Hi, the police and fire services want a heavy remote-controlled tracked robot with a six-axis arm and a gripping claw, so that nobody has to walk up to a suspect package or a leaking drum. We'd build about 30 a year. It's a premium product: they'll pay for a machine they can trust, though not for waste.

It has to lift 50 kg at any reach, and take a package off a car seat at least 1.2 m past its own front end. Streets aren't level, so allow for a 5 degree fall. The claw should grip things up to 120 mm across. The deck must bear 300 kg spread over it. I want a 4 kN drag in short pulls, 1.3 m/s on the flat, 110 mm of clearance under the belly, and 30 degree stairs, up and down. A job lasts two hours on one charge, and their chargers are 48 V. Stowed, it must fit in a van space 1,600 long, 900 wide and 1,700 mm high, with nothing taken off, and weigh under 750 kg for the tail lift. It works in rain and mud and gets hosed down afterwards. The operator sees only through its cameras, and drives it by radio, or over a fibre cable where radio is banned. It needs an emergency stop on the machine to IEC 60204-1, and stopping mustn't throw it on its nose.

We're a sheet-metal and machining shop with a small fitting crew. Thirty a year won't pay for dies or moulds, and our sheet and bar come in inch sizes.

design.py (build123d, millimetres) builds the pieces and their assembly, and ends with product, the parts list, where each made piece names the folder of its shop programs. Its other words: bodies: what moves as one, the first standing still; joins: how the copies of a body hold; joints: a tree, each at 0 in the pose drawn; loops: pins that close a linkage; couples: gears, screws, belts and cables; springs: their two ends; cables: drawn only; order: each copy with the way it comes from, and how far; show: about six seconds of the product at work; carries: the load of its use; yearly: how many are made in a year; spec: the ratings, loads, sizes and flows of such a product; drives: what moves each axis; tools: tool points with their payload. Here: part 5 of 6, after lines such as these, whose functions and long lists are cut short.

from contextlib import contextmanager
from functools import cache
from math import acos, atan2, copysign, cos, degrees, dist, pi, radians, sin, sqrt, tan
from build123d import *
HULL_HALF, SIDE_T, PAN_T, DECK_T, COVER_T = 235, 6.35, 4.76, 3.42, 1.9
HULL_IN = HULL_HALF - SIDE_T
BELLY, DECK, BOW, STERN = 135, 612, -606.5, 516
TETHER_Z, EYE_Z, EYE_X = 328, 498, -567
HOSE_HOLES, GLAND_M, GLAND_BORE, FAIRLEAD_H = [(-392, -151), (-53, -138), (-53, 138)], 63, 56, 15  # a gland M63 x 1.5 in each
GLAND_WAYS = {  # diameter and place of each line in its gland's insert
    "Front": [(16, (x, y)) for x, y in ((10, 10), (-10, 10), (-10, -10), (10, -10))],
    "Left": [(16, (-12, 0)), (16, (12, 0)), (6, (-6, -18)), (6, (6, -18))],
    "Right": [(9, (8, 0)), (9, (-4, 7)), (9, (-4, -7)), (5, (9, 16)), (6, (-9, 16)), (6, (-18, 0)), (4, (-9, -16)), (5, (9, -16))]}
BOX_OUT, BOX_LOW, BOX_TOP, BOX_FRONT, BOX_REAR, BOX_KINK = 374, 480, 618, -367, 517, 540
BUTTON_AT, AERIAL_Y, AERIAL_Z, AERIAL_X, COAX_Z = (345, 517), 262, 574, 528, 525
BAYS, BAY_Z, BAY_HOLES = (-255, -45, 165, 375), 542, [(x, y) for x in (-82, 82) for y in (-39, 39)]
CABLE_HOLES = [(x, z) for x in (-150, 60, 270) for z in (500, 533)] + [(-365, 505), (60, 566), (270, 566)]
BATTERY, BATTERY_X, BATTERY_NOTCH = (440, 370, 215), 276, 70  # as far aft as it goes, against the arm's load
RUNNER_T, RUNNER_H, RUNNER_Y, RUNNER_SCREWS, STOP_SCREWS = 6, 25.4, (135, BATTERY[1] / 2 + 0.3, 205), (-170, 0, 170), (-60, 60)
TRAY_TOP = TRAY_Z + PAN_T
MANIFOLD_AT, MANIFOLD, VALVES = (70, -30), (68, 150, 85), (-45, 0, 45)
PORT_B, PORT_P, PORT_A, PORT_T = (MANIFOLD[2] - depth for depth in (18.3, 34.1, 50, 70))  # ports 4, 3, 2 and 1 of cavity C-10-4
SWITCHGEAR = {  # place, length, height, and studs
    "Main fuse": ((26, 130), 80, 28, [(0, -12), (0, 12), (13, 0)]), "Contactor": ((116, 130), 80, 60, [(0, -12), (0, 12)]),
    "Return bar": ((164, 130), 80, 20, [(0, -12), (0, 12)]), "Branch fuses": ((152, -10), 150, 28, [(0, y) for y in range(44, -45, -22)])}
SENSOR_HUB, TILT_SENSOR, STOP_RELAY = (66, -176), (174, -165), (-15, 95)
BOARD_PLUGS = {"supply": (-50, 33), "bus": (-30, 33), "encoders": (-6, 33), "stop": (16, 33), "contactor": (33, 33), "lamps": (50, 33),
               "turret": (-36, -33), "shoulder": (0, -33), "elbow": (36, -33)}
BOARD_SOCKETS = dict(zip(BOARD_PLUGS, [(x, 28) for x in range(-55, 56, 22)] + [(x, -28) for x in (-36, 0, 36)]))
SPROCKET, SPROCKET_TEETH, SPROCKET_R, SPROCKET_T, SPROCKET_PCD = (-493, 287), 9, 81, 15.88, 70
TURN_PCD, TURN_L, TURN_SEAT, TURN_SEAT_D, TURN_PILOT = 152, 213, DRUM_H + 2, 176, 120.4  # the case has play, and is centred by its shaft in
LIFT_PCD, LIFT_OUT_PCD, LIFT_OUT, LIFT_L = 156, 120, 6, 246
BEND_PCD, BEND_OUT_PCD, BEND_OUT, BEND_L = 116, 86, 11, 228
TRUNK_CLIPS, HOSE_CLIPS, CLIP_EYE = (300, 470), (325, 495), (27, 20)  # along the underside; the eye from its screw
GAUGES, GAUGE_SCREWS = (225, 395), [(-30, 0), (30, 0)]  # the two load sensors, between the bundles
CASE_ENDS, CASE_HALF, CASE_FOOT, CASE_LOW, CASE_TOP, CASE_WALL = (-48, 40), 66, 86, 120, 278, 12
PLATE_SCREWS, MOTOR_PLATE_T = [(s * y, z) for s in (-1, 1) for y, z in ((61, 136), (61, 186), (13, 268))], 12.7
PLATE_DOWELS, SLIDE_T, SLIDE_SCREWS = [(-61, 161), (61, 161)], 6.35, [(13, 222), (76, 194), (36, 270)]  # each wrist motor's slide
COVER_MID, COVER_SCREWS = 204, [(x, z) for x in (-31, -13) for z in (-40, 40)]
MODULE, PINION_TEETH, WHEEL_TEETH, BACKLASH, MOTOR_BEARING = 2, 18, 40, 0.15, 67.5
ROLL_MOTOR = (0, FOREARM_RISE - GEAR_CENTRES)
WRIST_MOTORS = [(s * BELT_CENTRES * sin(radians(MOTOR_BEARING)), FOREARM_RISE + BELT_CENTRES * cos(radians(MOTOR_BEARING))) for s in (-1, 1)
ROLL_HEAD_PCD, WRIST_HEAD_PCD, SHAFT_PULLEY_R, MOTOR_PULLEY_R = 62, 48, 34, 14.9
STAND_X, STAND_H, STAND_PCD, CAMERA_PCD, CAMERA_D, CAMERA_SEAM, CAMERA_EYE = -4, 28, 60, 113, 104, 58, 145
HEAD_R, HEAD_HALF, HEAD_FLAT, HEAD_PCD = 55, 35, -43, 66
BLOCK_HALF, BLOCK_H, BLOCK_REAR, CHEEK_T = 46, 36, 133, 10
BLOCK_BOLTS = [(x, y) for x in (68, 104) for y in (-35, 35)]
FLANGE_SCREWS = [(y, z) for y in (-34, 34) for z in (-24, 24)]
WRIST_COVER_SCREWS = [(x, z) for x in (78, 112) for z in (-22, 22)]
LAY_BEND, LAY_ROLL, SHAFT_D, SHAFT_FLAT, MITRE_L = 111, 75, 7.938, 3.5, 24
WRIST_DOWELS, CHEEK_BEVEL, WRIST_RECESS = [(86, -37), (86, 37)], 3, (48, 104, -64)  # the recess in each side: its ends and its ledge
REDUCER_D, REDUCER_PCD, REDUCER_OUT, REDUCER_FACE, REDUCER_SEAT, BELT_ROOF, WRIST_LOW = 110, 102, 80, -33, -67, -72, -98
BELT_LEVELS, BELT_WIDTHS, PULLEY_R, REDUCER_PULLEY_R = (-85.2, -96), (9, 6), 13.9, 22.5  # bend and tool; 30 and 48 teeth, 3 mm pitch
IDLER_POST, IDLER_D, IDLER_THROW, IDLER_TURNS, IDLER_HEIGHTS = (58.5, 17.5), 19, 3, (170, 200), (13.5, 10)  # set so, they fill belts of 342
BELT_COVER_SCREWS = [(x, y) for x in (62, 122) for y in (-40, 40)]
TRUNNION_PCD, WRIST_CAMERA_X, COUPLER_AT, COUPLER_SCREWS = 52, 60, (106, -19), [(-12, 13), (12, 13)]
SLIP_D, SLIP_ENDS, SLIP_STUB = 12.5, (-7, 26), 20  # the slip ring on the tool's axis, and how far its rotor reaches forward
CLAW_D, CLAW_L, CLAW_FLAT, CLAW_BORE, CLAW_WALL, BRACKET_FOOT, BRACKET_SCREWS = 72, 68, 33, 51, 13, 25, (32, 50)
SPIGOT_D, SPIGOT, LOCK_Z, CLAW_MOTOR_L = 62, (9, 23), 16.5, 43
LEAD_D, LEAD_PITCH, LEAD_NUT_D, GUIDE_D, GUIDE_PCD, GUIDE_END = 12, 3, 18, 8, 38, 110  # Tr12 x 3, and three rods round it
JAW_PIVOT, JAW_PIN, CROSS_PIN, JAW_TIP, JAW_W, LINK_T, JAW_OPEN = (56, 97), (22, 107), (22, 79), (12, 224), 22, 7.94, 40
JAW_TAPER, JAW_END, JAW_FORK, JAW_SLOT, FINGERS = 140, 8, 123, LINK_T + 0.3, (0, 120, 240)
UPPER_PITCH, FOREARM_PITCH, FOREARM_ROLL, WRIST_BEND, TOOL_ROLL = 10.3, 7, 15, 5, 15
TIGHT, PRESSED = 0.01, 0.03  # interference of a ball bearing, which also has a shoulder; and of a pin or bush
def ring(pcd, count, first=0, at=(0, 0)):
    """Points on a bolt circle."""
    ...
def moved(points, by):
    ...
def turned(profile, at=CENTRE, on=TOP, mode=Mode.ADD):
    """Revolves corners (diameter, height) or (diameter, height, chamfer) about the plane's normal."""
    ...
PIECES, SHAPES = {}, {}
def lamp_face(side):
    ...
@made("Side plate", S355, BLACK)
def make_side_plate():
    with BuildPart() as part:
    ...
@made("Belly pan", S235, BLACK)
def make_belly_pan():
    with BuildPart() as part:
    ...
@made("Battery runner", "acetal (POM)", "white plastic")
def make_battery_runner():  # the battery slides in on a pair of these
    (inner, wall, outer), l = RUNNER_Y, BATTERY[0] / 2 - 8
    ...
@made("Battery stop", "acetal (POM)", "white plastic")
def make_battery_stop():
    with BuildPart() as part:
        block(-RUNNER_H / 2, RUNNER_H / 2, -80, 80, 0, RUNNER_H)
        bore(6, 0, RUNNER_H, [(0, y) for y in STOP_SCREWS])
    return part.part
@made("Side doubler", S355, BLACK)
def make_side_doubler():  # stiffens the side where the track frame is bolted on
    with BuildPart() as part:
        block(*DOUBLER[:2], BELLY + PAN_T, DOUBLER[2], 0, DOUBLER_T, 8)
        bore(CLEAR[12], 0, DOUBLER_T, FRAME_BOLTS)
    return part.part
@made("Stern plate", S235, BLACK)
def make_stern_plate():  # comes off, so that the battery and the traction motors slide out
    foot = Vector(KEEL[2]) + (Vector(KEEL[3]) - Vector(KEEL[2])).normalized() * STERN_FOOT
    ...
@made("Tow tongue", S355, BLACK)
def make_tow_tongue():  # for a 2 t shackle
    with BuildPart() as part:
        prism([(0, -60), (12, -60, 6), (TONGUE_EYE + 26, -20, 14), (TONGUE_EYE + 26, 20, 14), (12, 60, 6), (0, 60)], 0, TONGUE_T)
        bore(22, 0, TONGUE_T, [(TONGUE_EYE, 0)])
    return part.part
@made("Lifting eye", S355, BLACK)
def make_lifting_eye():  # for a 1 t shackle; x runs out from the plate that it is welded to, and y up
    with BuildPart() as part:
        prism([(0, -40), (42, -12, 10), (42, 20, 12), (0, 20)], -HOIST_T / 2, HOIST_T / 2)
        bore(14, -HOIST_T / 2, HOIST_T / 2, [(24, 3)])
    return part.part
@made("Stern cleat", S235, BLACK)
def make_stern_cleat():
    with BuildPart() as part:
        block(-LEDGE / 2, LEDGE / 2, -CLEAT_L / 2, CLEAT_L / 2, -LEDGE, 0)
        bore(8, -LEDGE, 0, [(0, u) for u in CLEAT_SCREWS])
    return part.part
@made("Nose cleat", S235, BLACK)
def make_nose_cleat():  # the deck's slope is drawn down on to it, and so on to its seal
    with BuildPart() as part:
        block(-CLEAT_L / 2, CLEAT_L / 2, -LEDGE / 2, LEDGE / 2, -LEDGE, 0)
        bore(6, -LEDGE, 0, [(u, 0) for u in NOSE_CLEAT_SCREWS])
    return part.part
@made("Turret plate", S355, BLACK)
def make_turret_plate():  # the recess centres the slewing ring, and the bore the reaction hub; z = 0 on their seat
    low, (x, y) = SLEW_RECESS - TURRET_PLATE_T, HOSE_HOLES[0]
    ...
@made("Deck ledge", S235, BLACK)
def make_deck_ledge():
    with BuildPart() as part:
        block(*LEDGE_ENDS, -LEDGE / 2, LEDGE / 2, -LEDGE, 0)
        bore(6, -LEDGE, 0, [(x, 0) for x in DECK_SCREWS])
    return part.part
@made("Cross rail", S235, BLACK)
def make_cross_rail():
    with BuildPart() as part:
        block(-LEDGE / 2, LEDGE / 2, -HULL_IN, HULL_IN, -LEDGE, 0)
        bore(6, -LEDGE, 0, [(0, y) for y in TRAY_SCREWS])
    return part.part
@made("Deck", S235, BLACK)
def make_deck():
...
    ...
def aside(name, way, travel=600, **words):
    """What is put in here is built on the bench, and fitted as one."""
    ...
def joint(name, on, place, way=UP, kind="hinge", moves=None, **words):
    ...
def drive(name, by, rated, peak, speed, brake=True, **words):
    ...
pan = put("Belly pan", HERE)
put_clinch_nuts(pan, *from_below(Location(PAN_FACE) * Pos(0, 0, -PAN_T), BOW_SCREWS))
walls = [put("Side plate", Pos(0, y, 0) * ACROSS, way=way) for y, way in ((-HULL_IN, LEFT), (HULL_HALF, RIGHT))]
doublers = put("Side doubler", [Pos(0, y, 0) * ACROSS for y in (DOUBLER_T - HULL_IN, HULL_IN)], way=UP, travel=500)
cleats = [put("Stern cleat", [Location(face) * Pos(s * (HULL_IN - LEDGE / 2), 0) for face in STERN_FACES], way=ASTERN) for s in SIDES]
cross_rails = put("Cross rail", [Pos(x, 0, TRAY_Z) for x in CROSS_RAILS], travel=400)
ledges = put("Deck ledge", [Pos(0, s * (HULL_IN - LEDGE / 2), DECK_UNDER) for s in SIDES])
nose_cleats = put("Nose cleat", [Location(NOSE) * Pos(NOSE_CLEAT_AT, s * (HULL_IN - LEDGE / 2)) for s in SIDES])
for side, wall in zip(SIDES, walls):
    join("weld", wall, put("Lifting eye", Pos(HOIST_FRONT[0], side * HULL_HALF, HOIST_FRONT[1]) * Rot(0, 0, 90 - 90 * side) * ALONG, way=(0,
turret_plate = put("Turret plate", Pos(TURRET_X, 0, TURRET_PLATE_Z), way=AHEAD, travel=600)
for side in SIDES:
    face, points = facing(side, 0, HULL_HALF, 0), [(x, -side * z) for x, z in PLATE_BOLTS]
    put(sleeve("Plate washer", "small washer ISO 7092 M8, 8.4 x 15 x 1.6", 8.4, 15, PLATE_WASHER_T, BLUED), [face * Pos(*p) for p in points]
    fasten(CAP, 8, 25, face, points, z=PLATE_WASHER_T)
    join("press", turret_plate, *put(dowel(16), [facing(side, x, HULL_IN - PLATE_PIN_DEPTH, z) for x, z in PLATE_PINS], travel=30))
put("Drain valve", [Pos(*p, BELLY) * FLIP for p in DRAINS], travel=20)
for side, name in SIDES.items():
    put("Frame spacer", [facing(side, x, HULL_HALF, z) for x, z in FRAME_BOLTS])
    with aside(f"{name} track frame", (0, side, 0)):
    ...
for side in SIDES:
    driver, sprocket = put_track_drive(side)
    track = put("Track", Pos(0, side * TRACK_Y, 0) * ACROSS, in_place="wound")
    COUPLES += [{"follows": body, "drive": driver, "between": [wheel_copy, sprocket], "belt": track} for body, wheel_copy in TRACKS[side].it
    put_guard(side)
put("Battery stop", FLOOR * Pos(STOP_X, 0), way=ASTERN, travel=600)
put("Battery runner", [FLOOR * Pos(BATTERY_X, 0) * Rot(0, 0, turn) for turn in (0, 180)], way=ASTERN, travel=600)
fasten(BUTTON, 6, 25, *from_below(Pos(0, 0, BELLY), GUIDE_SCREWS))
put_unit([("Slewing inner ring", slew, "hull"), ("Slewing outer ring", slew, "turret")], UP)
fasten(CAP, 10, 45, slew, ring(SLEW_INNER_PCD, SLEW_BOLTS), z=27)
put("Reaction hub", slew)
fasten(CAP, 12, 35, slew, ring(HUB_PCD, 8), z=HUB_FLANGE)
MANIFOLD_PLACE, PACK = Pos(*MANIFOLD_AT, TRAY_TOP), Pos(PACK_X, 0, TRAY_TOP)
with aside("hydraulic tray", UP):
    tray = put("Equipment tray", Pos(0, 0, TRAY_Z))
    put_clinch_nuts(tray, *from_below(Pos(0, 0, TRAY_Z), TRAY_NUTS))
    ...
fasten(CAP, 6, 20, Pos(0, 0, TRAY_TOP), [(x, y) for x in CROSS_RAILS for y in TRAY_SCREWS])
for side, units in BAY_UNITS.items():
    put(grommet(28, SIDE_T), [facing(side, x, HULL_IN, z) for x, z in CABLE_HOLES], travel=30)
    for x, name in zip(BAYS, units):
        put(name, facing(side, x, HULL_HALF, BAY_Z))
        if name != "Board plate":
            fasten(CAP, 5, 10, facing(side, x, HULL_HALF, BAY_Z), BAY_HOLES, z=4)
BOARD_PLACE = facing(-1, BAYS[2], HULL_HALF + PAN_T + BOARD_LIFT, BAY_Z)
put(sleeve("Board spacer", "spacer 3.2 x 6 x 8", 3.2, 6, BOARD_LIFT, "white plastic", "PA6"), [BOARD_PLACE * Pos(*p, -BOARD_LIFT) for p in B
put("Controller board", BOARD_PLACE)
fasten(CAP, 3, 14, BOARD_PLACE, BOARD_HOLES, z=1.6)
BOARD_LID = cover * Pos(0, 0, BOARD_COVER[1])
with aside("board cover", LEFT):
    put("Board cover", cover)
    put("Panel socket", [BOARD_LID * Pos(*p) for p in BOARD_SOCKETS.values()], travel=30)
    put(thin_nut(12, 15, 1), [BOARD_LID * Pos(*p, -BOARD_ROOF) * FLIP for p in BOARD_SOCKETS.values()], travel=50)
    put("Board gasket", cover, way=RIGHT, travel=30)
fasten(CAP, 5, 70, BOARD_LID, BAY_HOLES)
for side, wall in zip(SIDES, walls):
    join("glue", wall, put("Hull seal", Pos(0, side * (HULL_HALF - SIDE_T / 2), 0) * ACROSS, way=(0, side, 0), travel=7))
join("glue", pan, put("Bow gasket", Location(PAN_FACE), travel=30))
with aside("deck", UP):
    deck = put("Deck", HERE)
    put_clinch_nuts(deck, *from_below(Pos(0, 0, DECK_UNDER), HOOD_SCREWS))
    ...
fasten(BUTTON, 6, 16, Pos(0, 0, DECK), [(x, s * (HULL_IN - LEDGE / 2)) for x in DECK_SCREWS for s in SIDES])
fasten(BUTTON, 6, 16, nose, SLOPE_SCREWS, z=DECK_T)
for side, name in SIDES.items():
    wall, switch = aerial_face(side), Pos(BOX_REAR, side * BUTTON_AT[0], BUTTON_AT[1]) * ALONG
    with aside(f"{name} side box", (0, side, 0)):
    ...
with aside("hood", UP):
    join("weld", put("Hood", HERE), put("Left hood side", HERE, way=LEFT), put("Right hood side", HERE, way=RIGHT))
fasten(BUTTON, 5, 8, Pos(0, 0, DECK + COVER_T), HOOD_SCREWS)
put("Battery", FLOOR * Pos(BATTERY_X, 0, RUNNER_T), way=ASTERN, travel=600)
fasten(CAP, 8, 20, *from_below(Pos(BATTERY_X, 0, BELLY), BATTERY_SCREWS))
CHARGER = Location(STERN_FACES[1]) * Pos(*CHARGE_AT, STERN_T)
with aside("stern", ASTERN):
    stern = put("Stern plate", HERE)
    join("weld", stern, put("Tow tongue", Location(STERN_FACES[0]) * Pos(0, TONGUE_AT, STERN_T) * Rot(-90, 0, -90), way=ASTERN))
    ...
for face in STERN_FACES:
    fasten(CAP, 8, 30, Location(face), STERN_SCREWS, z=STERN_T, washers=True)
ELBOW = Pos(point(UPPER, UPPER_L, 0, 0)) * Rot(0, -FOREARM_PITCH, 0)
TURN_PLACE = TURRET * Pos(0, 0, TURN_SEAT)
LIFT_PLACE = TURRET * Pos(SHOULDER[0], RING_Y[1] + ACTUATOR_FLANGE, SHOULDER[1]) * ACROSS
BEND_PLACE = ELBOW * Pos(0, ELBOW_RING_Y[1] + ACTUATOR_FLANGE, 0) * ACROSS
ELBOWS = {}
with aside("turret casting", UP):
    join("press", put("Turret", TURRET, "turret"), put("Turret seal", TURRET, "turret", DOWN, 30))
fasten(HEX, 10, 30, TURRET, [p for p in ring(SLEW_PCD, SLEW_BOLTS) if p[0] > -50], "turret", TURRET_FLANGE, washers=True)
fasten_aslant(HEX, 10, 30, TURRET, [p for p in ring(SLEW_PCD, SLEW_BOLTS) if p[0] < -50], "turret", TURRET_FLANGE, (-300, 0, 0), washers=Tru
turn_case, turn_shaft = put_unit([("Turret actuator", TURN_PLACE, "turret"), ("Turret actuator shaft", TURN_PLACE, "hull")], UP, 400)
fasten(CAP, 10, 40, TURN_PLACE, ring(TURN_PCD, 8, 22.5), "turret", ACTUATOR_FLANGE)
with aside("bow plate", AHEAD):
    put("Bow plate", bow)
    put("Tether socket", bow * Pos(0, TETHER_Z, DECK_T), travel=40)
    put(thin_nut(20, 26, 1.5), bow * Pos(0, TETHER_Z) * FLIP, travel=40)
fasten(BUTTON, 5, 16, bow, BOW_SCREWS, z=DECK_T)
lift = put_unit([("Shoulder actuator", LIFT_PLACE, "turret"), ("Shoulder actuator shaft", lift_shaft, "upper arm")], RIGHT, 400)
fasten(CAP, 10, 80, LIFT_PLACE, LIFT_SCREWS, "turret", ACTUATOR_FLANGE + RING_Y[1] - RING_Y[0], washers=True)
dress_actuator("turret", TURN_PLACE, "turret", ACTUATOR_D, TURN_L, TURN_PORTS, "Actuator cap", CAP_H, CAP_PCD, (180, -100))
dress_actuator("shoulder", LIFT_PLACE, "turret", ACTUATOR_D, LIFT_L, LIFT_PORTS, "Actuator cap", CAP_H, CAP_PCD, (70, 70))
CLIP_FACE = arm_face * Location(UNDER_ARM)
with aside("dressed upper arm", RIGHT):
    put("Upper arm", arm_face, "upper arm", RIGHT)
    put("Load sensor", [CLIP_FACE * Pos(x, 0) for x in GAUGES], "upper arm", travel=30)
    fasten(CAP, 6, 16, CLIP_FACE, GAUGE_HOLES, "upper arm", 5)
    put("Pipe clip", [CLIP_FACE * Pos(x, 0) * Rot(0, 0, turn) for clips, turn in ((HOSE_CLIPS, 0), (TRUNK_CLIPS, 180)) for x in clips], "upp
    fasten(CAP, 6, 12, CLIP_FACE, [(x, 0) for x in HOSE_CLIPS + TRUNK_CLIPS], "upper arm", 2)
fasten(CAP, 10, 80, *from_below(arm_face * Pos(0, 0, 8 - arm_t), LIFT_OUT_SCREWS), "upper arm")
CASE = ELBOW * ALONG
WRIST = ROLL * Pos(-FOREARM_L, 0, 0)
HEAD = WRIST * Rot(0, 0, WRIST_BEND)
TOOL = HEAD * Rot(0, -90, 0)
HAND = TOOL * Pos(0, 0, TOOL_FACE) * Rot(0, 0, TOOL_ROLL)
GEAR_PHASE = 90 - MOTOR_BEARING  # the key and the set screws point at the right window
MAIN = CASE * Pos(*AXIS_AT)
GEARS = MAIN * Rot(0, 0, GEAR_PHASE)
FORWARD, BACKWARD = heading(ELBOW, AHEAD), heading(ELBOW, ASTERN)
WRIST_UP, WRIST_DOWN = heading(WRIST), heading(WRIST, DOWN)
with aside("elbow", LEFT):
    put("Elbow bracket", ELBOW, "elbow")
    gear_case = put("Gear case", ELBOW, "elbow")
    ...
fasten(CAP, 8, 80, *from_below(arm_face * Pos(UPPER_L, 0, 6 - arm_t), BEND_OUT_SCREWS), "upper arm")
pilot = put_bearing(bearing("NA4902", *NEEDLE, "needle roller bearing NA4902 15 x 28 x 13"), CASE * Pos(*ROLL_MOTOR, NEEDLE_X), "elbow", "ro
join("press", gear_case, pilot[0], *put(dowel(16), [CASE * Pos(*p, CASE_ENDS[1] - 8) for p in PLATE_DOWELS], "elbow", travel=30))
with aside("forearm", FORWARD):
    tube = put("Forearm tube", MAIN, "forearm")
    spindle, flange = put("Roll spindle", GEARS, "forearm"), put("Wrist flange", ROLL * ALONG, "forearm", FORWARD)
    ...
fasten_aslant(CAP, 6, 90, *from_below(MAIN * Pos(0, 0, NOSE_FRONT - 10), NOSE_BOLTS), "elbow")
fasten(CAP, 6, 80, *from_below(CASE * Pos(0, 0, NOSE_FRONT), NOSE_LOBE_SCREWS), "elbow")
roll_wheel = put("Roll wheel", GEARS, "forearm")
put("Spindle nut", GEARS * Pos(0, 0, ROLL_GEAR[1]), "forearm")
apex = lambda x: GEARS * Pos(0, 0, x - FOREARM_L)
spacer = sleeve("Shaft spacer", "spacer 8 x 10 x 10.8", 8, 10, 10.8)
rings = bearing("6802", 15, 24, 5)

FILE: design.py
with aside("bend shaft", FORWARD, 800):
    hollow_shaft = put("Bend shaft", GEARS, "bend shaft")
    join("press", hollow_shaft, put("Shaft bush", GEARS * Pos(0, 0, BEND_SHAFT[0]) * FLIP, "bend shaft"), put("Shaft bush", GEARS * Pos(0, 0, BEND_SHAFT[1]), "bend shaft"))
    front = put_bearing(rings, apex(LAY_BEND + MITRE_L), "forearm", "bend shaft", FORWARD)
    bend_mitre = put("Hollow shaft mitre", apex(LAY_BEND), "bend shaft", FORWARD)
rear = put_bearing(rings, GEARS * Pos(0, 0, SPINDLE_END - 5), "forearm", "bend shaft")
wheels = {"bend": put("Bend pulley", GEARS * Pos(0, 0, BEND_GEAR[0] - 1), "bend shaft")}
put(screw(GRUB, 4, 6), GEARS * Pos(BEND_FLAT + 6, 0, BEND_GEAR[0] + 5) * Rot(0, 90, 0), "bend shaft", travel=80)
join("press", hollow_shaft, front[1], rear[1])
join("glue", hollow_shaft, bend_mitre)
join("press", flange, front[0])
join("press", spindle, rear[0])
with aside("tool shaft", FORWARD, 800):
    inner_shaft = put("Tool shaft", GEARS, "tool shaft")
    for k in (1, 0):
        put(spacer, apex(LAY_ROLL + MITRE_L + 10.8 * k), "tool shaft", FORWARD)
    tool_mitre = put("Small mitre", apex(LAY_ROLL), "tool shaft", FORWARD)
    join("glue", inner_shaft, tool_mitre)
wheels["tool"] = put("Tool pulley", GEARS * Pos(0, 0, TOOL_GEAR[0] - 1), "tool shaft")
put(screw(GRUB, 4, 10), GEARS * Pos(SHAFT_FLAT + 10, 0, TOOL_GEAR[0] + 5) * Rot(0, 90, 0), "tool shaft", travel=80)

MOTORS = {"roll": CASE * Pos(*ROLL_MOTOR, MOTOR_FACE), "bend": CASE * Pos(*WRIST_MOTORS[0], SLIDE_FACE), "tool": CASE * Pos(*WRIST_MOTORS[1], SLIDE_FACE)}
pinions, servos = {}, {}
with aside("motor plate", BACKWARD):
    put("Motor plate", CASE * Pos(0, 0, CASE_ENDS[1]), "elbow")
    for axis, kind, side in (("roll", "Roll", 0), ("bend", "Wrist", -1), ("tool", "Wrist", 1)):
        face, body = MOTORS[axis], f"{axis} motor"
        shaft = face * Rot(0, 0, 90)
        if side:
            put("Motor slide", CASE * Pos(0, 0, MOTOR_FACE + SLIDE_T / 2) * Rot(0, 90 - 90 * side, 0), "elbow", BACKWARD)
            fasten(CAP, 5, 16, CASE, [(side * y, z) for y, z in SLIDE_SCREWS], "elbow", SLIDE_FACE, washers=True)
        _, *servos[axis] = put_unit([(f"{kind} gear head", face, "elbow"), (f"{kind} motor", face, "elbow"), (f"{kind} motor shaft", shaft, body)], BACKWARD)
        if side:
            fasten(CAP, 5, 16, *from_below(face * Pos(0, 0, -SLIDE_T), ring(WRIST_HEAD_PCD, 4, 45)), "elbow")
        else:
            fasten(CAP, 6, 16, *from_below(face * Pos(0, 0, 6.7 - MOTOR_PLATE_T), ring(ROLL_HEAD_PCD, 4, 45)), "elbow")
        seat_at = {"roll": Pos(0, 0, -MOTOR_FACE), "bend": Pos(0, 0, BEND_GEAR[0] - 1 - SLIDE_FACE), "tool": Pos(0, 0, TOOL_GEAR[1] + 1 - SLIDE_FACE) * FLIP}[axis]
        pinions[axis] = put("Roll pinion" if axis == "roll" else "Motor pulley", shaft * seat_at, body, FORWARD)
        join("glue", servos[axis][1], pinions[axis])  # the key or spline drives; retaining compound keeps the hub in place
        joint(body, "elbow", face)
join("press", servos["roll"][1], pilot[1])  # a push fit, which lets the motor plate come off
fasten(CAP, 5, 25, CASE, PLATE_SCREWS, "elbow", MOTOR_FACE)
# The endless belts go on with the motor plate and its slides run in, over the plain pulleys; the slides are then drawn out
motor_belts = {axis: put("Motor belt", MAIN * Rot(0, 0, 90 + side * MOTOR_BEARING) * Pos(0, 0, level[0] - 1), "elbow", in_place="wound")
               for axis, side, level in (("bend", 1, BEND_GEAR), ("tool", -1, TOOL_GEAR))}
for side in SIDES:
    face = ELBOW * facing(side, 0, CASE_HALF, COVER_MID)
    put("Gear case cover", face, "elbow")
    fasten(CAP, 5, 25, face, COVER_SCREWS, "elbow", 16)

with aside("dowelled block", FORWARD):
    wrist_block = put("Wrist block", WRIST, "forearm")
    for face in (WRIST, WRIST * FLIP):
        join("press", wrist_block, *put(dowel(16), [face * Pos(*p, BLOCK_H - 8) for p in WRIST_DOWELS], "forearm", travel=30))
fasten_aslant(CAP, 6, 20, WRIST * ALONG, FLANGE_SCREWS, "forearm", BLOCK_REAR + 10)
LAY_PHASE = 9 + GEAR_PHASE - FOREARM_ROLL  # a gap of each lay mitre meets a tooth of its driver
lays = {"bend lay": WRIST * Pos(LAY_BEND, 0, 0) * Rot(0, 0, LAY_PHASE), "tool lay": WRIST * Pos(LAY_ROLL, 0, 0) * Rot(0, 0, LAY_PHASE), "tool upright": HEAD * Rot(0, 0, 9)}
mitres, shafts, pulleys, small = {}, {}, {}, flanged_bearing()
with aside("wrist", None, path=[heading(WRIST, (0, 0, -30)), heading(WRIST, (-400, 0, 0))]):
    wrist_case = put("Wrist case", WRIST, "forearm")
    bend_parts = put_unit([("Bend reducer", WRIST, "forearm"), ("Bend reducer output", HEAD, "head"), ("Bend reducer input", WRIST, "bend input")], WRIST_UP)
    fasten(CAP, 4, 12, *from_below(WRIST * Pos(0, 0, BELT_ROOF), REDUCER_SCREWS), "forearm")
    join("press", bend_parts[2], put("Shaft bush", WRIST * Pos(0, 0, BELT_LEVELS[0]) * FLIP, "bend input"))
    for body, kind in (("bend lay", "Large mitre"), ("tool lay", "Small mitre")):
        seats = [put_bearing(small, lays[body] * place, "forearm", body) for place in (Pos(0, 0, -BLOCK_H), Pos(0, 0, BELT_ROOF) * FLIP)]
        shafts[body] = put("Wrist shaft", lays[body], body)
        put(spacer, lays[body] * Pos(0, 0, 1.2 - BLOCK_H), body)
        mitres[body] = put(kind, lays[body] * FLIP, body, WRIST_UP)
        join("press", wrist_case, *[outer for outer, _ in seats])
        join("press", shafts[body], *[inner for _, inner in seats])  # a push fit on the ground shaft, shut in by the hubs
        join("glue", shafts[body], mitres[body])
    with aside("wrist head", WRIST_UP):
        head = put("Wrist head", HEAD, "head")
        outer, inner = put_bearing(small, HEAD * Pos(0, 0, HEAD_FLOOR), "head", "tool upright")
        with aside("upright shaft", WRIST_UP):
            shafts["tool upright"] = put("Wrist shaft", lays["tool upright"], "tool upright")
            mitres["tool upright"] = put("Large mitre", lays["tool upright"] * FLIP, "tool upright", WRIST_UP)
        tool_slip = put_unit([("Tool slip ring", HEAD, "head"), ("Tool slip ring rotor", HEAD, "hand")], heading(TOOL))
        join("glue", head, tool_slip[0])
        steady = put_bearing(bearing("6805", 25, 37, 7), HEAD * Pos(0, 0, HEAD_HALF - 7), "head", "forearm")
        join("press", head, outer, steady[0])
        join("press", shafts["tool upright"], inner)  # a push fit on the ground shaft
        join("glue", shafts["tool upright"], mitres["tool upright"])
    fasten(CAP, 6, 70, HEAD, HEAD_SCREWS, "head", HEAD_HALF - 10)
    with aside("tool reducer", heading(TOOL)):
        tool_parts = put_unit([("Tool reducer", TOOL, "head"), ("Tool reducer output", TOOL * Rot(0, 0, TOOL_ROLL), "hand"), ("Tool reducer input", TOOL, "tool input")], heading(TOOL))
        mitres["tool input"] = put("Hollow shaft mitre", TOOL, "tool input", heading(TOOL, DOWN))
        join("glue", tool_parts[2], mitres["tool input"])
    fasten(CAP, 4, 30, TOOL, TOOL_CASE_SCREWS, "head", TOOL_CASE[1] - 6)
    belts = {}
    for axis, level, far, far_place, far_shaft in (("bend", 0, "bend input", WRIST, bend_parts[2]), ("tool", 1, "tool upright", lays["tool upright"], shafts["tool upright"])):
        lay, low = f"{axis} lay", Pos(0, 0, BELT_LEVELS[level])
        if level:
            put(sleeve("Pulley spacer", "spacer 8 x 10 x 13.8", 8, 10, 13.8), lays[lay] * Pos(0, 0, BELT_LEVELS[1] + BELT_WIDTHS[1] + 3), lay, WRIST_DOWN)
        pulleys[lay] = put("Lay pulley" if level else "Bend lay pulley", lays[lay] * low, lay, WRIST_DOWN)
        pulleys[far] = put("Upright pulley" if level else "Reducer pulley", far_place * low, far, WRIST_DOWN)
        belts[axis] = put(f"{axis.title()} belt", WRIST * low, "forearm", in_place="wound")  # endless, slid on over the plain pulley
        join("glue", shafts[lay], pulleys[lay])
        join("glue", far_shaft, pulleys[far])
        put(f"{axis.title()} idler", WRIST * Pos(*IDLER_POST, BELT_ROOF - IDLER_HEIGHTS[0] * level) * Rot(0, 0, IDLER_TURNS[level]), "forearm", WRIST_DOWN)
    fasten(BUTTON, 4, 35, *from_below(WRIST * Pos(0, 0, BELT_ROOF - sum(IDLER_HEIGHTS)), [IDLER_POST]), "forearm")
    put("Belt cover", WRIST, "forearm", WRIST_DOWN)
    underside = WRIST * Pos(0, 0, WRIST_LOW - 3.04)
    WRIST_LAMP = underside * Pos(BELT_COVER_SCREWS[2][0], 0, 0) * FLIP
    put("Wrist lamp", WRIST_LAMP, "forearm")
    fasten(BUTTON, 4, 12, *from_below(underside, BELT_COVER_SCREWS[:2]), "forearm")
    fasten(BUTTON, 4, 14, *from_below(underside, BELT_COVER_SCREWS[2:]), "forearm", 3)
cheek_top = WRIST * Pos(0, 0, BLOCK_H + CHEEK_T)
put("Wrist cheek", WRIST, "forearm")
fasten(CAP, 6, 100, cheek_top, BLOCK_BOLTS, "forearm", -2)
# The claw's lead crosses the tool and the bend axis by a slip ring each, so that no length of it is twisted; each motor phase has two ways.
coupling = put("Tool coupling", HAND, "hand")
join("press", put("Claw socket", HAND, "hand"), coupling, tool_slip[1])
fasten(CAP, 3, 12, HAND, TOOL_SCREWS, "hand", 5)
trunnion = put("Wrist trunnion", WRIST, "forearm")
bend_slip = put_unit([("Bend slip ring", WRIST, "forearm"), ("Bend slip ring rotor", HEAD, "head")], WRIST_UP)
join("press", trunnion, steady[1])
join("glue", trunnion, bend_slip[0])
join("press", tool_slip[0], bend_slip[1])
fasten(BUTTON, 4, 12, cheek_top, ring(TRUNNION_PCD, 8, 22.5), "forearm", 4)
WRIST_EYE = cheek_top * Pos(WRIST_CAMERA_X, 0, 0)
put("Wrist camera", WRIST_EYE, "forearm", travel=30)
COUPLER = cheek_top * Pos(*COUPLER_AT)
put("Cable coupler", COUPLER, "forearm")
fasten(BUTTON, 4, 10, COUPLER, COUPLER_SCREWS, "forearm", 3)
join("tie", tube, *put("Cable tie", [WRIST * ALONG * Pos(0, 0, x) for x in TIES], "forearm", in_place="tied"))
for side in SIDES:
    face = WRIST * facing(side, 0, BLOCK_HALF, 0)
    put("Wrist cover", face, "forearm")
    fasten(BUTTON, 4, 12, face, WRIST_COVER_SCREWS, "forearm", 6.35)

joint("roll", "elbow", MAIN, moves="forearm", range=[-90 - FOREARM_ROLL, 90 - FOREARM_ROLL])
joint("bend", "forearm", WRIST, moves="head", range=[-90 - WRIST_BEND, 90 - WRIST_BEND])
joint("tool", "head", TOOL, moves="hand", range=[-180, 180])
for body, on, place in (("bend input", "forearm", WRIST), ("bend lay", "forearm", lays["bend lay"]), ("bend shaft", "forearm", MAIN), ("tool input", "head", TOOL),
                        ("tool upright", "head", HEAD), ("tool lay", "forearm", lays["tool lay"]), ("tool shaft", "forearm", MAIN)):
    joint(body, on, place)
COUPLES += [
    {"follows": "roll motor", "drive": "roll", "ratio": -WHEEL_TEETH / PINION_TEETH, "between": [pinions["roll"], roll_wheel]},
    {"follows": "bend input", "drive": "bend", "ratio": -100, "between": [bend_parts[2], bend_parts[1]], "unit": True},
    {"follows": "bend lay", "drive": "bend input", "between": [pulleys["bend lay"], pulleys["bend input"]], "belt": belts["bend"]},
    {"follows": "bend shaft", "drive": "bend lay", "ratio": 1, "between": [bend_mitre, mitres["bend lay"]]},
    {"follows": "bend motor", "drive": "bend shaft", "between": [pinions["bend"], wheels["bend"]], "belt": motor_belts["bend"]},
    {"follows": "tool input", "drive": "tool", "ratio": -50, "between": [tool_parts[2], tool_parts[1]], "unit": True},
    {"follows": "tool upright", "drive": "tool input", "ratio": 1, "between": [mitres["tool upright"], mitres["tool input"]]},
    {"follows": "tool lay", "drive": "tool upright", "between": [pulleys["tool lay"], pulleys["tool upright"]], "belt": belts["tool"]},
    {"follows": "tool shaft", "drive": "tool lay", "ratio": 1, "between": [tool_mitre, mitres["tool lay"]]},
    {"follows": "tool motor", "drive": "tool shaft", "between": [pinions["tool"], wheels["tool"]], "belt": motor_belts["tool"]},
]
drive("roll", servos["roll"], 200, 300, 30)
drive("bend", servos["bend"], 140, 204, 16, **{"with": "roll"})  # the motors of these two are limited to what their reducers bear
drive("tool", servos["tool"], 34, 44, 40, **{"with": "bend"})

# ---- Claw
FINGER_FRAMES = [HAND * Rot(0, 0, angle) for angle in FINGERS]
LINK_LEAN = degrees(atan2(JAW_PIN[1] - CROSS_PIN[1], JAW_PIN[0] - CROSS_PIN[0]))


def crosshead_travel(angle):
    """How far the crosshead goes forward when the jaws open by this angle."""
    pin = Vector(JAW_PIVOT) + (Vector(JAW_PIN) - Vector(JAW_PIVOT)).rotate(Axis.Z, -angle)
    return round(pin.Y - sqrt(LINK_L ** 2 - (pin.X - CROSS_PIN[0]) ** 2) - CROSS_PIN[1], 2)


def put_pin(holder, frame, at, length, body):
    join("press", holder, put(dowel(length), frame * ACROSS * Pos(*at, -length / 2), body, travel=30))

with aside("claw", heading(HAND)):
    claw_body, behind = put("Claw body", HAND, "hand"), heading(HAND, DOWN)
    join("press", claw_body, *put(sleeve("Screw bush", "plain bush DU 12 x 14 x 6", LEAD_D + 0.03, 14 + PRESSED, CLAW_L - THRUST_SEAT, "bronze", "bronze"), [HAND * Pos(0, 0, THRUST_SEAT)], "hand"))
    rod = standard("Guide rod", "hardened dowel pin ISO 8734 8 x 55", lambda: turned([(0, 0), (GUIDE_D, 0, 0.5), (GUIDE_D, GUIDE_END - CLAW_ROOF, 0.5), (0, GUIDE_END - CLAW_ROOF)]), finish="steel", material="steel")
    join("press", claw_body, *put(rod, [HAND * Pos(*p, CLAW_ROOF) for p in GUIDES], "hand"))
    put(sleeve("Thrust bearing", "needle thrust bearing AXK 1226 with two washers AS 1226", LEAD_D + 0.1, 26, THRUST_SEAT - LEAD_COLLAR), HAND * Pos(0, 0, LEAD_COLLAR), "hand", behind)
    lead_screw = put("Lead screw", HAND, "claw screw", behind)
    claw_drive = put_unit([("Claw motor", HAND, "hand"), ("Claw motor output", HAND, "claw screw")], behind)
    fasten(CAP, 4, 16, HAND, CLAW_SCREWS, "hand", CLAW_L - 4)
    with aside("guided crosshead", heading(HAND), 60):
        crosshead = put("Crosshead", HAND, "crosshead")
        guide_bush = sleeve("Guide bush", "plain bush DU 8 x 10 x 12", GUIDE_D + 0.03, GUIDE_D + 2 + PRESSED, 12, "bronze", "bronze")
        lead_nut = put("Lead nut", HAND, "crosshead", travel=30)
        join("press", crosshead, lead_nut, *put(guide_bush, [HAND * Pos(*p, CROSS_LOW + 1) for p in GUIDES], "crosshead", travel=30))
    for k, frame in enumerate(FINGER_FRAMES, 1):
        put("Jaw link", frame * ACROSS * Pos(*CROSS_PIN) * Rot(0, 0, LINK_LEAN), f"link {k}", heading(frame, ASTERN))
        put_pin(crosshead, frame, CROSS_PIN, 16, "crosshead")
    for k, frame in enumerate(FINGER_FRAMES, 1):
        put("Finger bracket", frame, "hand", heading(frame, ASTERN))
        fasten(CAP, 6, 14, frame * ALONG, [(0, z) for z in BRACKET_SCREWS], "hand", CLAW_FLAT + 7)
        jaw = put("Jaw", frame, f"jaw {k}")
        for at in (JAW_PIVOT, JAW_PIN):
            put_pin(jaw, frame, at, JAW_W, f"jaw {k}")
        joint(f"jaw {k}", "hand", frame * ACROSS * Pos(*JAW_PIVOT), DOWN, range=[-5, JAW_OPEN + 1])
        joint(f"link {k}", "crosshead", frame * ACROSS * Pos(*CROSS_PIN), DOWN, range=[-3, 35])  # these two only follow the crosshead, with some room
        LOOPS.append({"between": [f"link {k}", f"jaw {k}"], "at": point(frame * ACROSS, *JAW_PIN), "axis": heading(frame, LEFT)})
for angle in FINGERS:
    fasten(SUNK, 6, 10, HAND * Location(radial(angle + 60)), [(LOCK_Z, 0)], "hand", CLAW_D / 2 + 0.02)
joint("claw", "hand", HAND, kind="slide", moves="crosshead", range=[crosshead_travel(-4.3), crosshead_travel(JAW_OPEN)])
joint("claw screw", "hand", HAND)
COUPLES.append({"follows": "claw screw", "drive": "claw", "ratio": -360 / LEAD_PITCH, "between": [lead_screw, lead_nut], "unit": True})
drive("claw", claw_drive, 4000, 6000, 3)  # 4.6 Nm on the screw gives 490 N at each jaw's ribs; its "brake" is the self-locking screw

# ---- Pan-tilt camera
STAND = ELBOW * Pos(STAND_X, 0, CASE_TOP)
CAMERA = STAND * Pos(0, 0, STAND_H)
put("Camera stand", STAND, "elbow")
fasten(CAP, 5, 30, STAND, ring(STAND_PCD, 4, 45), "elbow", 16)
eye = CAMERA * Pos(0, 0, CAMERA_EYE)
camera = put_unit([("Camera base", CAMERA, "elbow"), ("Camera yoke", CAMERA, "pan"), ("Camera head", eye, "tilt")], heading(CAMERA))
fasten(CAP, 4, 12, CAMERA, ring(CAMERA_PCD, 4, 45), "elbow", 4)
joint("pan", "elbow", CAMERA, range=[-180, 180])
joint("tilt", "pan", eye, AHEAD, range=[-20, 90])
drive("pan", camera[:2], 1, 2, 60, brake=False)
drive("tilt", camera[1:], 0.5, 1, 40, brake=False)


# ======================================================================= Hoses and cables
#
# 48 V, 200 A: battery -> main fuse -> contactor -> four 80 A branch fuses -> two traction drives (70 A each), pump drive
#     (60 A) and servo drive (40 A), each with a red lead from its fuse and a black one to the return bar and the battery.
#     The controller holds their sum to 200 A. The charging socket goes to the battery's own fused port.
# 24 V, 12 A: the converter, fed from the 15 A tap ahead of the contactor and switched by the key -> controller board, radio,
#     and video encoder, which feeds the three cameras over their cables; the wrist lamp hangs on the wrist camera.
# Commands: aerials -> radio, or fibre tether -> Ethernet switch; the gateway in the radio's case puts them on the drive bus.
#     It has a 24 V feed of its own: with the key at "fibre", the converter leaves only the radio's feed off.
# Drive bus (CAN, 500 kbit/s), one line inside the hull with a socket in and a socket out: controller board -> pump drive ->
#     left and right traction drives -> radio -> servo drive. The board and the servo drive terminate it: 60 ohm.
# Sensor bus (CAN, 125 kbit/s, with its own transceiver and a 1 A fuse in its 24 V): controller board -> hub -> three joint encoders,
#     the two load sensors and the tilt sensor. The board and the hub terminate it: 60 ohm. Its fifth wire is the load sensors' limit output.
#     If it fails, the arm can still be folded and the robot driven back at creep speed.
# Traction motors: 3 x 16 mm2 each, and a cable for encoder and brake. Pump motor: 3 x 16 mm2 from the pump drive.
# Roll, bend and tool servos: one hybrid cable each (phases, brake, encoder) from the servo drive; the claw has its fourth axis.
# Turret, shoulder and elbow: a valve each on the board's outputs, and two hoses each.
# The stop button's two contacts go to the stop relay, for a stop of category 1 (IEC 60204-1). At once it cuts the valves, which centre,
#     and the board has all drives ramp down; 1.5 s later it drops the contactor, whatever the board does, and the brakes close.
# Every line to the turret and the arm is sealed and gripped in a gland in the deck. Its slack, for the whole range of turret and
#     shoulder together, is in its loop above the deck.

CABLES, TAKEN, RED = [], {}, "#c0281e rubber"
PLUG_Y, LANE, MOTOR_CABLE = HULL_HALF + MODULE_H + 12, 182, 18
HOLE_A, HOLE_B, HOLE_C, HOLE_D, HOLE_E, HOLE_F, HOLE_G, HOLE_H, HOLE_J = CABLE_HOLES
FRONT_WAYS, LEFT_WAYS, RIGHT_WAYS = (moved([at for _, at in ways], hole) for ways, hole in zip(GLAND_WAYS.values(), HOSE_HOLES))


def cable(d, *route, finish="black rubber", bend=4):
    """A route of corners, each run of them led by the name of the body that carries it. The corners are rounded to
    "bend" diameters, or as far as their legs allow."""
    body, bodies, corners = "hull", [], []
    for item in route:
        if isinstance(item, str):
            body = item
        else:
            bodies.append(body)
            corners.append(Vector(*item))
    legs = [b - a for a, b in zip(corners, corners[1:])]
    need = [0, *[tan(radians(a.get_angle(b)) / 2) for a, b in zip(legs, legs[1:])], 0]
    room = [leg.length / (a + b + 1e-6) for leg, a, b in zip(legs, need, need[1:])]
    through = [(bodies[0], corners[0], legs[0])]
    for k in range(1, len(legs)):
        setback = need[k] * min(bend * d, room[k - 1], room[k])
        through += [(bodies[k], corners[k] + leg.normalized() * setback * way, leg) for leg, way in ((legs[k - 1], -1), (legs[k], 1))]
    through.append((bodies[-1], corners[-1], legs[-1]))
    through = [a for a, b in zip(through, through[1:]) if (a[1] - b[1]).length > 1] + through[-1:]
    CABLES.append({"d": d, "finish": finish, "through": [[on, [round(v, 2) for v in at], [round(v, 4) for v in way.normalized()]] for on, at, way in through]})


def plug(side, bay, k, dz=0):
    return BAYS[bay] + SOCKETS[k], side * PLUG_Y, BAY_Z + dz


def board_plug(name):
    return point(BOARD_LID, *BOARD_SOCKETS[name], SOCKET_OUT)


def into(end, out):
    """The last two corners of a cable in a side box, which runs so far out from the plugs."""
    return [(end[0], copysign(PLUG_Y + out, end[1]), end[2]), end]


def through_wall(side, hole, out):
    """From the lane inside the hull through a grommet, which takes four cables and a thin one between them."""
    TAKEN[side, hole] = TAKEN.get((side, hole), -1) + 1
    x, z = [*ring(13.2, 4, 45, hole), hole][TAKEN[side, hole]]
    return [(x, side * LANE, z), (x, side * (PLUG_Y + out), z)]


def to_bay(hole, end, out):
    return through_wall(copysign(1, end[1]), hole, out) + into(end, out)


def motor_bay(hole, end, inside):
    """A motor's cable has a grommet to itself, and makes one wide turn to its plug."""
    side, out = copysign(1, end[1]), 3.1 * MOTOR_CABLE
    return [(hole[0], side * inside, hole[1]), (hole[0], side * (PLUG_Y + out), hole[1]), *into(end, out)]


def link(d, a, b, out=24, rise=0):
    """Between two plugs in one side box, rising over what lies between them."""
    over = [(x, copysign(PLUG_Y + out, a[1]), BAY_Z + rise) for x in (a[0], b[0])] if rise else []
    cable(d, *into(a, out)[::-1], *over, *into(b, out))


def across(d, a, hole_a, hole_b, b, out=24):
    """From one side box to the other, ahead of the power pack."""
    left, right = to_bay(hole_a, a, out), to_bay(hole_b, b, out)
    cable(d, *left[::-1], (176, copysign(LANE - 12, a[1]), left[0][2]), (176, copysign(LANE - 12, b[1]), right[0][2]), *right)


def stud(name, k, rise=0):
    at, _, h, studs = SWITCHGEAR[name]
    return *moved(studs, at)[k], TRAY_TOP + h + 12 + rise


def nipple(name, k, beyond=0):
    return point(ELBOWS[name][k], 34 + beyond, 0, 19)


# ---- 48 V
BATTERY_FACE, BATTERY_PLUG_Z = BATTERY_X + BATTERY[0] / 2 - BATTERY_NOTCH + 16, BELLY + PAN_T + RUNNER_T + BATTERY[2] - 45
for y, lane, name, k, rise, finish in ((22, 196, "Main fuse", 0, 42, RED), (48, 180, "Return bar", 1, 40, "black rubber")):
    top = stud(name, k, rise)
    cable(11, (BATTERY_FACE, y, BATTERY_PLUG_Z), (497, y, BATTERY_PLUG_Z), (497, y, top[2]), (480, lane, top[2]), (top[0] + 90, lane, top[2]), top, stud(name, k), finish=finish)
cable(11, stud("Main fuse", 1), stud("Main fuse", 1, 80), stud("Contactor", 1, 48), stud("Contactor", 1), finish=RED)
cable(11, stud("Contactor", 0), stud("Contactor", 0, 48), stud("Branch fuses", 0, 80), stud("Branch fuses", 0), finish=RED)
for fuse, (side, bay, k) in enumerate(((1, 0, 4), (1, 1, 0), (-1, 0, 4), (-1, 1, 1)), 1):
    for start, rise, dz, finish in ((("Branch fuses", fuse), 30 + 9 * fuse, 4, RED), (("Return bar", 0), 88 + 7 * bay, -4, "black rubber")):
        top = stud(*start, rise)
        cable(7.5, stud(*start), top, (110, 84, top[2]), (-110 - 12 * bay, 96, top[2]), *to_bay(HOLE_A, plug(side, bay, k, dz), 30), finish=finish)
for start, dz, finish in ((("Main fuse", 2), 4, RED), (("Return bar", 0), -4, "black rubber")):
    cable(4, stud(*start), (*stud(*start)[:2], 536), *to_bay(HOLE_D, plug(1, 2, 1, dz), 20), finish=finish)
inlet = (BATTERY_FACE, -4, BATTERY_PLUG_Z)
cable(7, point(CHARGER, 0, 0, -42), point(CHARGER, 0, 0, -74), (455, -160, 470), (504, -120, 420), (504, *inlet[1:]), inlet)

# ---- Motors in the hull
MOTOR_END = SPROCKET[0] + 330
for side in SIDES:
    power, signal = ((MOTOR_END, side * (HULL_IN - inset), SPROCKET[1]) for inset in (76, 116))
    cable(MOTOR_CABLE, power, (MOTOR_END + 68, *power[1:]), *motor_bay(HOLE_B, plug(side, 0, 2), 130))
    cable(6, signal, (MOTOR_END + 30, *signal[1:]), (MOTOR_END + 30, signal[1] * 0.7, 470), (-330, side * 110, 500), *to_bay(HOLE_G, plug(side, 0, 1), 36))
cable(MOTOR_CABLE, point(PACK, 0, 80, 300), point(PACK, 0, 80, 232), (150, 80, 622), (150, -120, 615), *motor_bay(HOLE_H, plug(-1, 1, 2), 140))

# ---- 24 V, bus and signals
for name, at in BOARD_PLUGS.items():  # the sockets' pigtails, under the board's cover
    cable(3, point(BOARD_LID, *BOARD_SOCKETS[name], -SOCKET_IN), point(BOARD_PLACE, *at, 1.6 + PLUG_HEIGHTS[name]))
across(6, board_plug("supply"), HOLE_C, HOLE_E, plug(1, 2, 3), 40)
across(5, plug(-1, 3, 0), HOLE_J, HOLE_J, plug(1, 2, 2))
across(5, plug(-1, 3, 1), HOLE_E, HOLE_F, plug(1, 3, 1))
link(5, plug(1, 2, 4), plug(1, 3, 0))
link(5, board_plug("bus"), plug(-1, 1, 5), 48)
link(5, plug(-1, 1, 0), plug(-1, 0, 5), 20, 42)
cable(5, *to_bay(HOLE_G, plug(-1, 0, 0), 22)[::-1], *to_bay(HOLE_G, plug(1, 0, 0), 22))
link(5, plug(1, 0, 5), plug(1, 3, 2), 20, 56)
link(5, plug(1, 3, 3), plug(1, 1, 1), 28, 44)
hub_port = lambda k, rise=70: [(SENSOR_HUB[0] + HUB_PORTS[k], SENSOR_HUB[1], TRAY_TOP + 32 + dz) for dz in (rise, 0)]
cable(5, (*TILT_SENSOR, TRAY_TOP + 32), (*TILT_SENSOR, TRAY_TOP + 62), *hub_port(4, 30))
cable(6, *hub_port(5, 56)[::-1], (230, -160, 490), *to_bay(HOLE_E, board_plug("encoders"), 40))
relay_port = lambda k, rise: [(STOP_RELAY[0], STOP_RELAY[1] + RELAY_PORTS[k], TRAY_TOP + RELAY_H + dz) for dz in (0, rise)]
cable(4, *relay_port(0, 86), (10, -110, 546), *to_bay(HOLE_D, board_plug("contactor"), 56))
cable(5, *relay_port(1, 68), (184, 70, 528), (184, -170, 520), *to_bay(HOLE_E, board_plug("stop"), 48))
cable(4, *relay_port(2, 56), (104, 60, 516), (116, 60, TRAY_TOP + 45), (*moved([(0, -23)], SWITCHGEAR["Contactor"][0])[0], TRAY_TOP + 45))
for name, y in zip(("elbow", "turret", "shoulder"), VALVES):
    coil = [point(MANIFOLD_PLACE, x, y, MANIFOLD[2] + 80) for x in (-19, -44)]
    cable(5, *coil, (20, -150, 536), *to_bay(HOLE_D, board_plug(name), 32))
lamp_lead = lambda side, rise: [point(Pos(0, 0, rise) * Location(lamp_face(side)), 0, 0, z) for z in (-36, -60)]
cable(4, *lamp_lead(-1, 8), (-300, -364, 588), (100, -364, 588), *into(board_plug("lamps"), 67))
cable(4, *lamp_lead(-1, -8), *through_wall(-1, HOLE_G, 14)[::-1], *through_wall(1, HOLE_G, 14), *lamp_lead(1, -8)[::-1])  # the right lamp hangs on the left one
coax = lambda side: [(AERIAL_X, side * AERIAL_Y, AERIAL_FOOT.origin.Z + COVER_T - 12), (AERIAL_X, side * AERIAL_Y, COAX_Z), (484, side * AERIAL_Y, COAX_Z), (464, side * 312, 536)]
cable(3, *coax(1), (450, 322, 540), *into(plug(1, 3, 5), 25))
cable(3, *coax(-1), (440, -330, 520), *through_wall(-1, HOLE_F, 33)[::-1], (176, -170, 540), (176, 170, 540), *to_bay(HOLE_F, plug(1, 3, 4), 40))
cable(5, (EYE_X + 36, 0, EYE_Z), (-440, 0, EYE_Z), (-200, -70, 510), (-20, -200, 545), (200, -165, 550), *to_bay(HOLE_J, plug(-1, 3, 4), 50))
cable(5, (BOW - DECK_T + 22, 0, TETHER_Z), (-300, 0, TETHER_Z), (-200, -60, 500), (-20, -206, 540), (200, -172, 544), *to_bay(HOLE_J, plug(-1, 3, 5), 62))

# ---- Hoses SAE 100R17 DN6 for 21 MPa, in spiral guards; they may be bent to a radius of 50
supply = [point(MANIFOLD_PLACE, 0, MANIFOLD[1] / 2 + 30, z) for z in (PORT_P, PORT_T)]
for start, reach, high, (y, z) in zip(supply, (80, 112), (566, 575), PACK_PORTS):
    cable(13, start, (start[0], start[1] + reach, start[2]), (start[0], start[1] + reach, high), point(PACK, -185, y, z), point(PACK, -96, y, z), bend=5)
work_port = lambda valve, k, beyond=0: point(MANIFOLD_PLACE, -MANIFOLD[0] / 2 - 30 - beyond, VALVES[valve], (PORT_A, PORT_B)[k])
HOSE_LOOPS = [  # actuator and port, valve, way through the gland, straight lead, and the free loop's corners and last height
    ("shoulder", 0, 2, 2, 190, [(-250, -235, 780), (-300, -200, 690)], 700),
    ("shoulder", 1, 2, 1, 150, [(-270, -270, 795), (-300, -170, 725)], 725),
    ("turret", 0, 1, 3, 62, [(-205, -215, 725), (-295, -280, 680)], 685),
    ("turret", 1, 1, 0, 70, [(-150, -205, 735), (-260, -215, 672)], 695)]
for name, k, valve, way, lead, loop, high in HOSE_LOOPS:
    (x, y), port = FRONT_WAYS[way], work_port(valve, k)
    cable(16, "turret", nipple(name, k), nipple(name, k, lead), loop[0], "hull", *loop[1:], (x, y, high), (x, y, port[2]), (x + 80 * (2 - valve), *port[1:]), port, bend=4)
clipped = lambda x, side, by=0: point(CLIP_FACE, x, side * (CLIP_EYE[0] + by), CLIP_EYE[1])
ELBOW_LOOPS = [  # height of the arch, and the corners round the turret
    (850, [(-40, -20, 850), (-45, 10, 660), (-150, 165, 675), (-335, 168, 690)]),
    (860, [(-15, -20, 860), (-20, 10, 670), (-140, 160, 700), (-320, 160, 715)])]
for k, ((x, y), (high, loop)) in enumerate(zip(LEFT_WAYS, ELBOW_LOOPS)):
    cable(16, work_port(0, k), work_port(0, k, 91 - 33 * k), (x, y, 530 + 20 * k), (x, y, high), *loop[:2], "turret", *loop[2:],
          "upper arm", clipped(HOSE_CLIPS[0] - 220, 1, 8.3 - 16.6 * k), clipped(HOSE_CLIPS[1] + 65, 1, 8.3 - 16.6 * k), (170, 40 - 30 * k, 890 - 12 * k), "elbow", nipple("elbow", k, 85 + 15 * k), nipple("elbow", k), bend=5)

# ---- Up the arm
ENCODER_LOOPS = [
    (TURN_PLACE, TURN_L, 66, [(-290, -100, 950), (-285, -125, 790), (-150, -160, 700)], 700),
    (LIFT_PLACE, LIFT_L, 54, [(-230, -225, 905), (-160, -200, 720), (-130, -180, 645)], 755)]
for k, (place, length, lead, loop, high) in enumerate(ENCODER_LOOPS):
    way = LEFT_WAYS[2 + k]
    cable(6, "turret", point(place, 0, 0, length + 14), point(place, 0, 0, length + lead), *loop[:2], "hull", loop[2], (*way, high), (*way, 470 + 12 * k), *hub_port(k, 48 + 12 * k), bend=8)

TRUNK = ["elbow", (322, 165, 1120), (325, 218, 990), "upper arm", (200, 205, 885), clipped(TRUNK_CLIPS[1] + 50, -1), clipped(TRUNK_CLIPS[0] - 215, -1),
         "turret", (-345, 205, 685), "hull", (60, 220, 685), (60, 220, 820), (*HOSE_HOLES[2], 820)]
BUNDLE = ring(11, 3) + ring(27, 6, 60)


def down_the_arm(k, head, low, tail, skip=0):
    """A cable in the bundle that runs round the elbow, under the upper arm, round its slack loop and through its gland, down to "low"."""
    corners, (across, over), d = [Vector(*p) for p in TRUNK[::-1] if not isinstance(p, str)], BUNDLE[k], GLAND_WAYS["Right"][k][0]
    ways = [Vector(UP), *[(b - a).normalized() for a, b in zip(corners, corners[1:])]]
    offset, shifted = Vector(across, over), []
    for p, before, after in zip(corners, ways, ways[1:] + ways[-1:]):
        mitre_cut = offset - before * (offset.dot(after) / (1 + before.dot(after)))
        offset = mitre_cut - after * mitre_cut.dot(after)
        shifted.append(p + mitre_cut)
    shifted[0] = Vector(*RIGHT_WAYS[k], shifted[0].Z)
    route = [p if isinstance(p, str) else shifted.pop() for p in TRUNK]
    cable(d, *head, *route[skip:], (*RIGHT_WAYS[k], low), *tail, bend=50 / d)


def to_left(hole, end, out, x, z):
    return [(x, 40, z), (x, -140, z), (150, -LANE, z - 10), *to_bay(hole, end, out)]


for k, (axis, lead) in enumerate((("roll", [(0, -42, 200), (0, -44, 150), (90, -62, 120)]), ("bend", [(0, 38, 112), (0, 38, 70), (175, 42, 66)]), ("tool", [(0, 38, 112), (0, 38, 76), (70, 32, 60)]))):
    down_the_arm(k, ["elbow", *[point(MOTORS[axis], *p) for p in lead]], 552 - 11 * k, to_bay(HOLE_C, plug(1, 1, 2 + k), 36))
down_the_arm(3, ["elbow", point(BEND_PLACE, 0, 0, BEND_L + 14), point(BEND_PLACE, 0, 0, BEND_L + 48), point(BEND_PLACE, 0, 0, BEND_L + 80), (300, -150, 905), (400, -90, 960), (400, 40, 1110)], 568, [(-10, 150, 568), (0, -140, 568), *hub_port(3, 100)])
down_the_arm(4, ["elbow", point(STAND, 0, 0, STAND_H), point(STAND, 0, 0, 10), point(STAND, 70, 0, 10), (310, 115, 1325), (305, 140, 1220)], 524, [(-88, 126, 524), *to_left(HOLE_F, plug(-1, 3, 2), 42, 0, 580)])
along_tube = lambda dz: ["forearm", point(WRIST, 178, -44, dz), *[point(WRIST, x, -39, TIE_EYE[1] + dz) for x in (TIES[0] - 25, TIES[1] + 25)], point(WRIST, 510, -48, -26 + dz), "elbow", point(ELBOW, -95, -74, 205 + dz),
                         point(ELBOW, -55, -72, 296 + dz), point(ELBOW, 58, -62, 300 + dz), point(ELBOW, 75, 105, 300 + dz), (305, 135, 1210)]
down_the_arm(5, ["forearm", point(WRIST_EYE, 16, 0, 41), point(WRIST_EYE, 75, -8, 38), *along_tube(-2)], 510, to_left(HOLE_F, plug(-1, 3, 3), 34, -10, 590))
cable(4, "forearm", point(WRIST_LAMP, 4, 0, 10), point(WRIST_LAMP, 30, 0, 10), point(WRIST, 160, -50, -10), point(WRIST, 135, -34, 62), point(WRIST_EYE, 0, -36, 41), point(WRIST_EYE, 0, -15, 41))
cable(4, "hand", point(HAND, 0, 0, CLAW_MOTOR_END + 4), point(HEAD, -SLIP_STUB, 0, 0))
cable(4, "head", point(HEAD, 0, 0, 13), point(HEAD, 0, 0, HEAD_HALF - 7))
cable(4, "forearm", point(WRIST, 0, 0, TRUNNION_TOP + 1.5), point(WRIST, 0, 0, 72), point(COUPLER, -70, 0, 12), point(COUPLER, -22, 0, 9))
down_the_arm(6, ["forearm", point(COUPLER, 22, 0, 9), point(COUPLER, 46, 0, 9), *along_tube(3.2)], 560, [(-30, 108, 560), *to_bay(HOLE_H, plug(1, 1, 5), 20)])
gauge_lead = lambda x, drop: [point(CLIP_FACE, x, 0, z) for z in (20, drop)]
cable(5, "upper arm", *gauge_lead(GAUGES[1] - 12, 46), *gauge_lead(GAUGES[0] + 12, 46)[::-1])
down_the_arm(7, ["upper arm", *gauge_lead(GAUGES[0] - 12, 56), (-325, 185, 815)], 536, [(-30, 60, 536), (-12, -130, 524), *hub_port(2, 80)], TRUNK.index("turret"))

# ---- The key to the converter, and the stop button to its relay
switch_lead = lambda side, hole: [*[(x, side * BUTTON_AT[0], BUTTON_AT[1]) for x in (BOX_REAR + COVER_T - 42, hole[0] + 30)], *through_wall(side, hole, 14)[::-1], (184, side * 170, 520)]
cable(4, *switch_lead(-1, HOLE_F), (184, 170, 520), *to_bay(HOLE_F, plug(1, 2, 5), 38))
cable(5, *switch_lead(1, HOLE_E), (100, 104, 540), *relay_port(3, 66)[::-1])

def copies(name):
    return [place * SHAPES[name]() for place in PLACES[name]]


if __name__ == "__main__":
    assembly = Compound(children=[
        *copies("Belly pan"),  # Belly pan
        *copies("Clinch nut M5"),  # Clinch nut M5
        *copies("Side plate"),  # Side plate
        *copies("Side doubler"),  # Side doubler
        *copies("Stern cleat"),  # Stern cleat
        *copies("Cross rail"),  # Cross rail
        *copies("Deck ledge"),  # Deck ledge
        *copies("Nose cleat"),  # Nose cleat
        *copies("Lifting eye"),  # Lifting eye
        *copies("Turret plate"),  # Turret plate
        *copies("Plate washer"),  # Plate washer
        *copies("Cap screw M8x25"),  # Cap screw M8x25
        *copies("Pin 6x16"),  # Pin 6x16
        *copies("Drain valve"),  # Drain valve
        *copies("Frame spacer"),  # Frame spacer
        *copies("Frame plate"),  # Frame plate
        *copies("Frame sleeve"),  # Frame sleeve
        *copies("Tension nut"),  # Tension nut
        *copies("Guide arm"),  # Guide arm
        *copies("Circlip 40"),  # Circlip 40
        *copies("Bearing 3203 outer ring"),  # Bearing 3203 outer ring
        *copies("Bearing 3203 inner ring"),  # Bearing 3203 inner ring
        *copies("Roller spacer"),  # Roller spacer
        *copies("Tension slide"),  # Tension slide
        *copies("Swing arm"),  # Swing arm
        *copies("Circlip 47"),  # Circlip 47
        *copies("Bearing 3303 outer ring"),  # Bearing 3303 outer ring
        *copies("Bearing 3303 inner ring"),  # Bearing 3303 inner ring
        *copies("Road wheel spacer"),  # Road wheel spacer
        *copies("Pivot bush"),  # Pivot bush
        *copies("Damper bush"),  # Damper bush
        *copies("Front damper body"),  # Front damper body
        *copies("Front damper rod"),  # Front damper rod
        *copies("Front damper spring"),  # Front damper spring
        *copies("Lower damper pin"),  # Lower damper pin
        *copies("Washer M8"),  # Washer M8
        *copies("Lock nut M8"),  # Lock nut M8
        *copies("Damper body"),  # Damper body
        *copies("Damper rod"),  # Damper rod
        *copies("Damper spring"),  # Damper spring
        *copies("Pivot screw"),  # Pivot screw
        *copies("Washer M12"),  # Washer M12
        *copies("Lock nut M12"),  # Lock nut M12
        *copies("Upper damper pin"),  # Upper damper pin
        *copies("Cap screw M10x75"),  # Cap screw M10x75
        *copies("Lock nut M10"),  # Lock nut M10
        *copies("Cap screw M12x80"),  # Cap screw M12x80
        *copies("Hexagon bolt M12x120"),  # Hexagon bolt M12x120
        *copies("Thin nut M12"),  # Thin nut M12
        *copies("Road wheel"),  # Road wheel
        *copies("Wheel axle"),  # Wheel axle
        *copies("Hub washer"),  # Hub washer
        *copies("Hub cap"),  # Hub cap
        *copies("Button screw M4x10"),  # Button screw M4x10
        *copies("Roller"),  # Roller
        *copies("Cap screw M12x150"),  # Cap screw M12x150
        *copies("Traction gear head"),  # Traction gear head
        *copies("Traction motor"),  # Traction motor
        *copies("Traction output"),  # Traction output
        *copies("Axle housing"),  # Axle housing
        *copies("Axle seal"),  # Axle seal
        *copies("Bearing 6208 outer ring"),  # Bearing 6208 outer ring
        *copies("Bearing 6208 inner ring"),  # Bearing 6208 inner ring
        *copies("Axle spacer"),  # Axle spacer
        *copies("Sprocket shaft"),  # Sprocket shaft
        *copies("Circlip 40 shaft"),  # Circlip 40 shaft
        *copies("Key 10x8x45"),  # Key 10x8x45
        *copies("Cap screw M10x35"),  # Cap screw M10x35
        *copies("Sprocket"),  # Sprocket
        *copies("Sprocket rim"),  # Sprocket rim
        *copies("Track"),  # Track
        *copies("Guard beam"),  # Guard beam
        *copies("Skid post"),  # Skid post
        *copies("Skid"),  # Skid
        *copies("Countersunk screw M5x16"),  # Countersunk screw M5x16
        *copies("Guard sleeve"),  # Guard sleeve
        *copies("Guard plate"),  # Guard plate
        *copies("Button screw M6x35"),  # Button screw M6x35
        *copies("Battery stop"),  # Battery stop
        *copies("Battery runner"),  # Battery runner
        *copies("Button screw M6x25"),  # Button screw M6x25
        *copies("Slewing inner ring"),  # Slewing inner ring
        *copies("Slewing outer ring"),  # Slewing outer ring
        *copies("Cap screw M10x45"),  # Cap screw M10x45
        *copies("Reaction hub"),  # Reaction hub
        *copies("Cap screw M12x35"),  # Cap screw M12x35
        *copies("Equipment tray"),  # Equipment tray
        *copies("Manifold"),  # Manifold
        *copies("Cartridge valve"),  # Cartridge valve
        *copies("Hose fitting"),  # Hose fitting
        *copies("Port plug"),  # Port plug
        *copies("Cap screw M6x16"),  # Cap screw M6x16
        *copies("Power pack"),  # Power pack
        *copies("Cap screw M8x16"),  # Cap screw M8x16
        *copies("Main fuse"),  # Main fuse
        *copies("Cap screw M5x12"),  # Cap screw M5x12
        *copies("Contactor"),  # Contactor
        *copies("Return bar"),  # Return bar
        *copies("Branch fuses"),  # Branch fuses
        *copies("Sensor hub"),  # Sensor hub
        *copies("Stop relay"),  # Stop relay
        *copies("Tilt sensor"),  # Tilt sensor
        *copies("Cap screw M6x20"),  # Cap screw M6x20
        *copies("Grommet 28"),  # Grommet 28
        *copies("Traction drive"),  # Traction drive
        *copies("Cap screw M5x10"),  # Cap screw M5x10
        *copies("Pump drive"),  # Pump drive
        *copies("Board plate"),  # Board plate
        *copies("Video encoder"),  # Video encoder
        *copies("Servo drive"),  # Servo drive
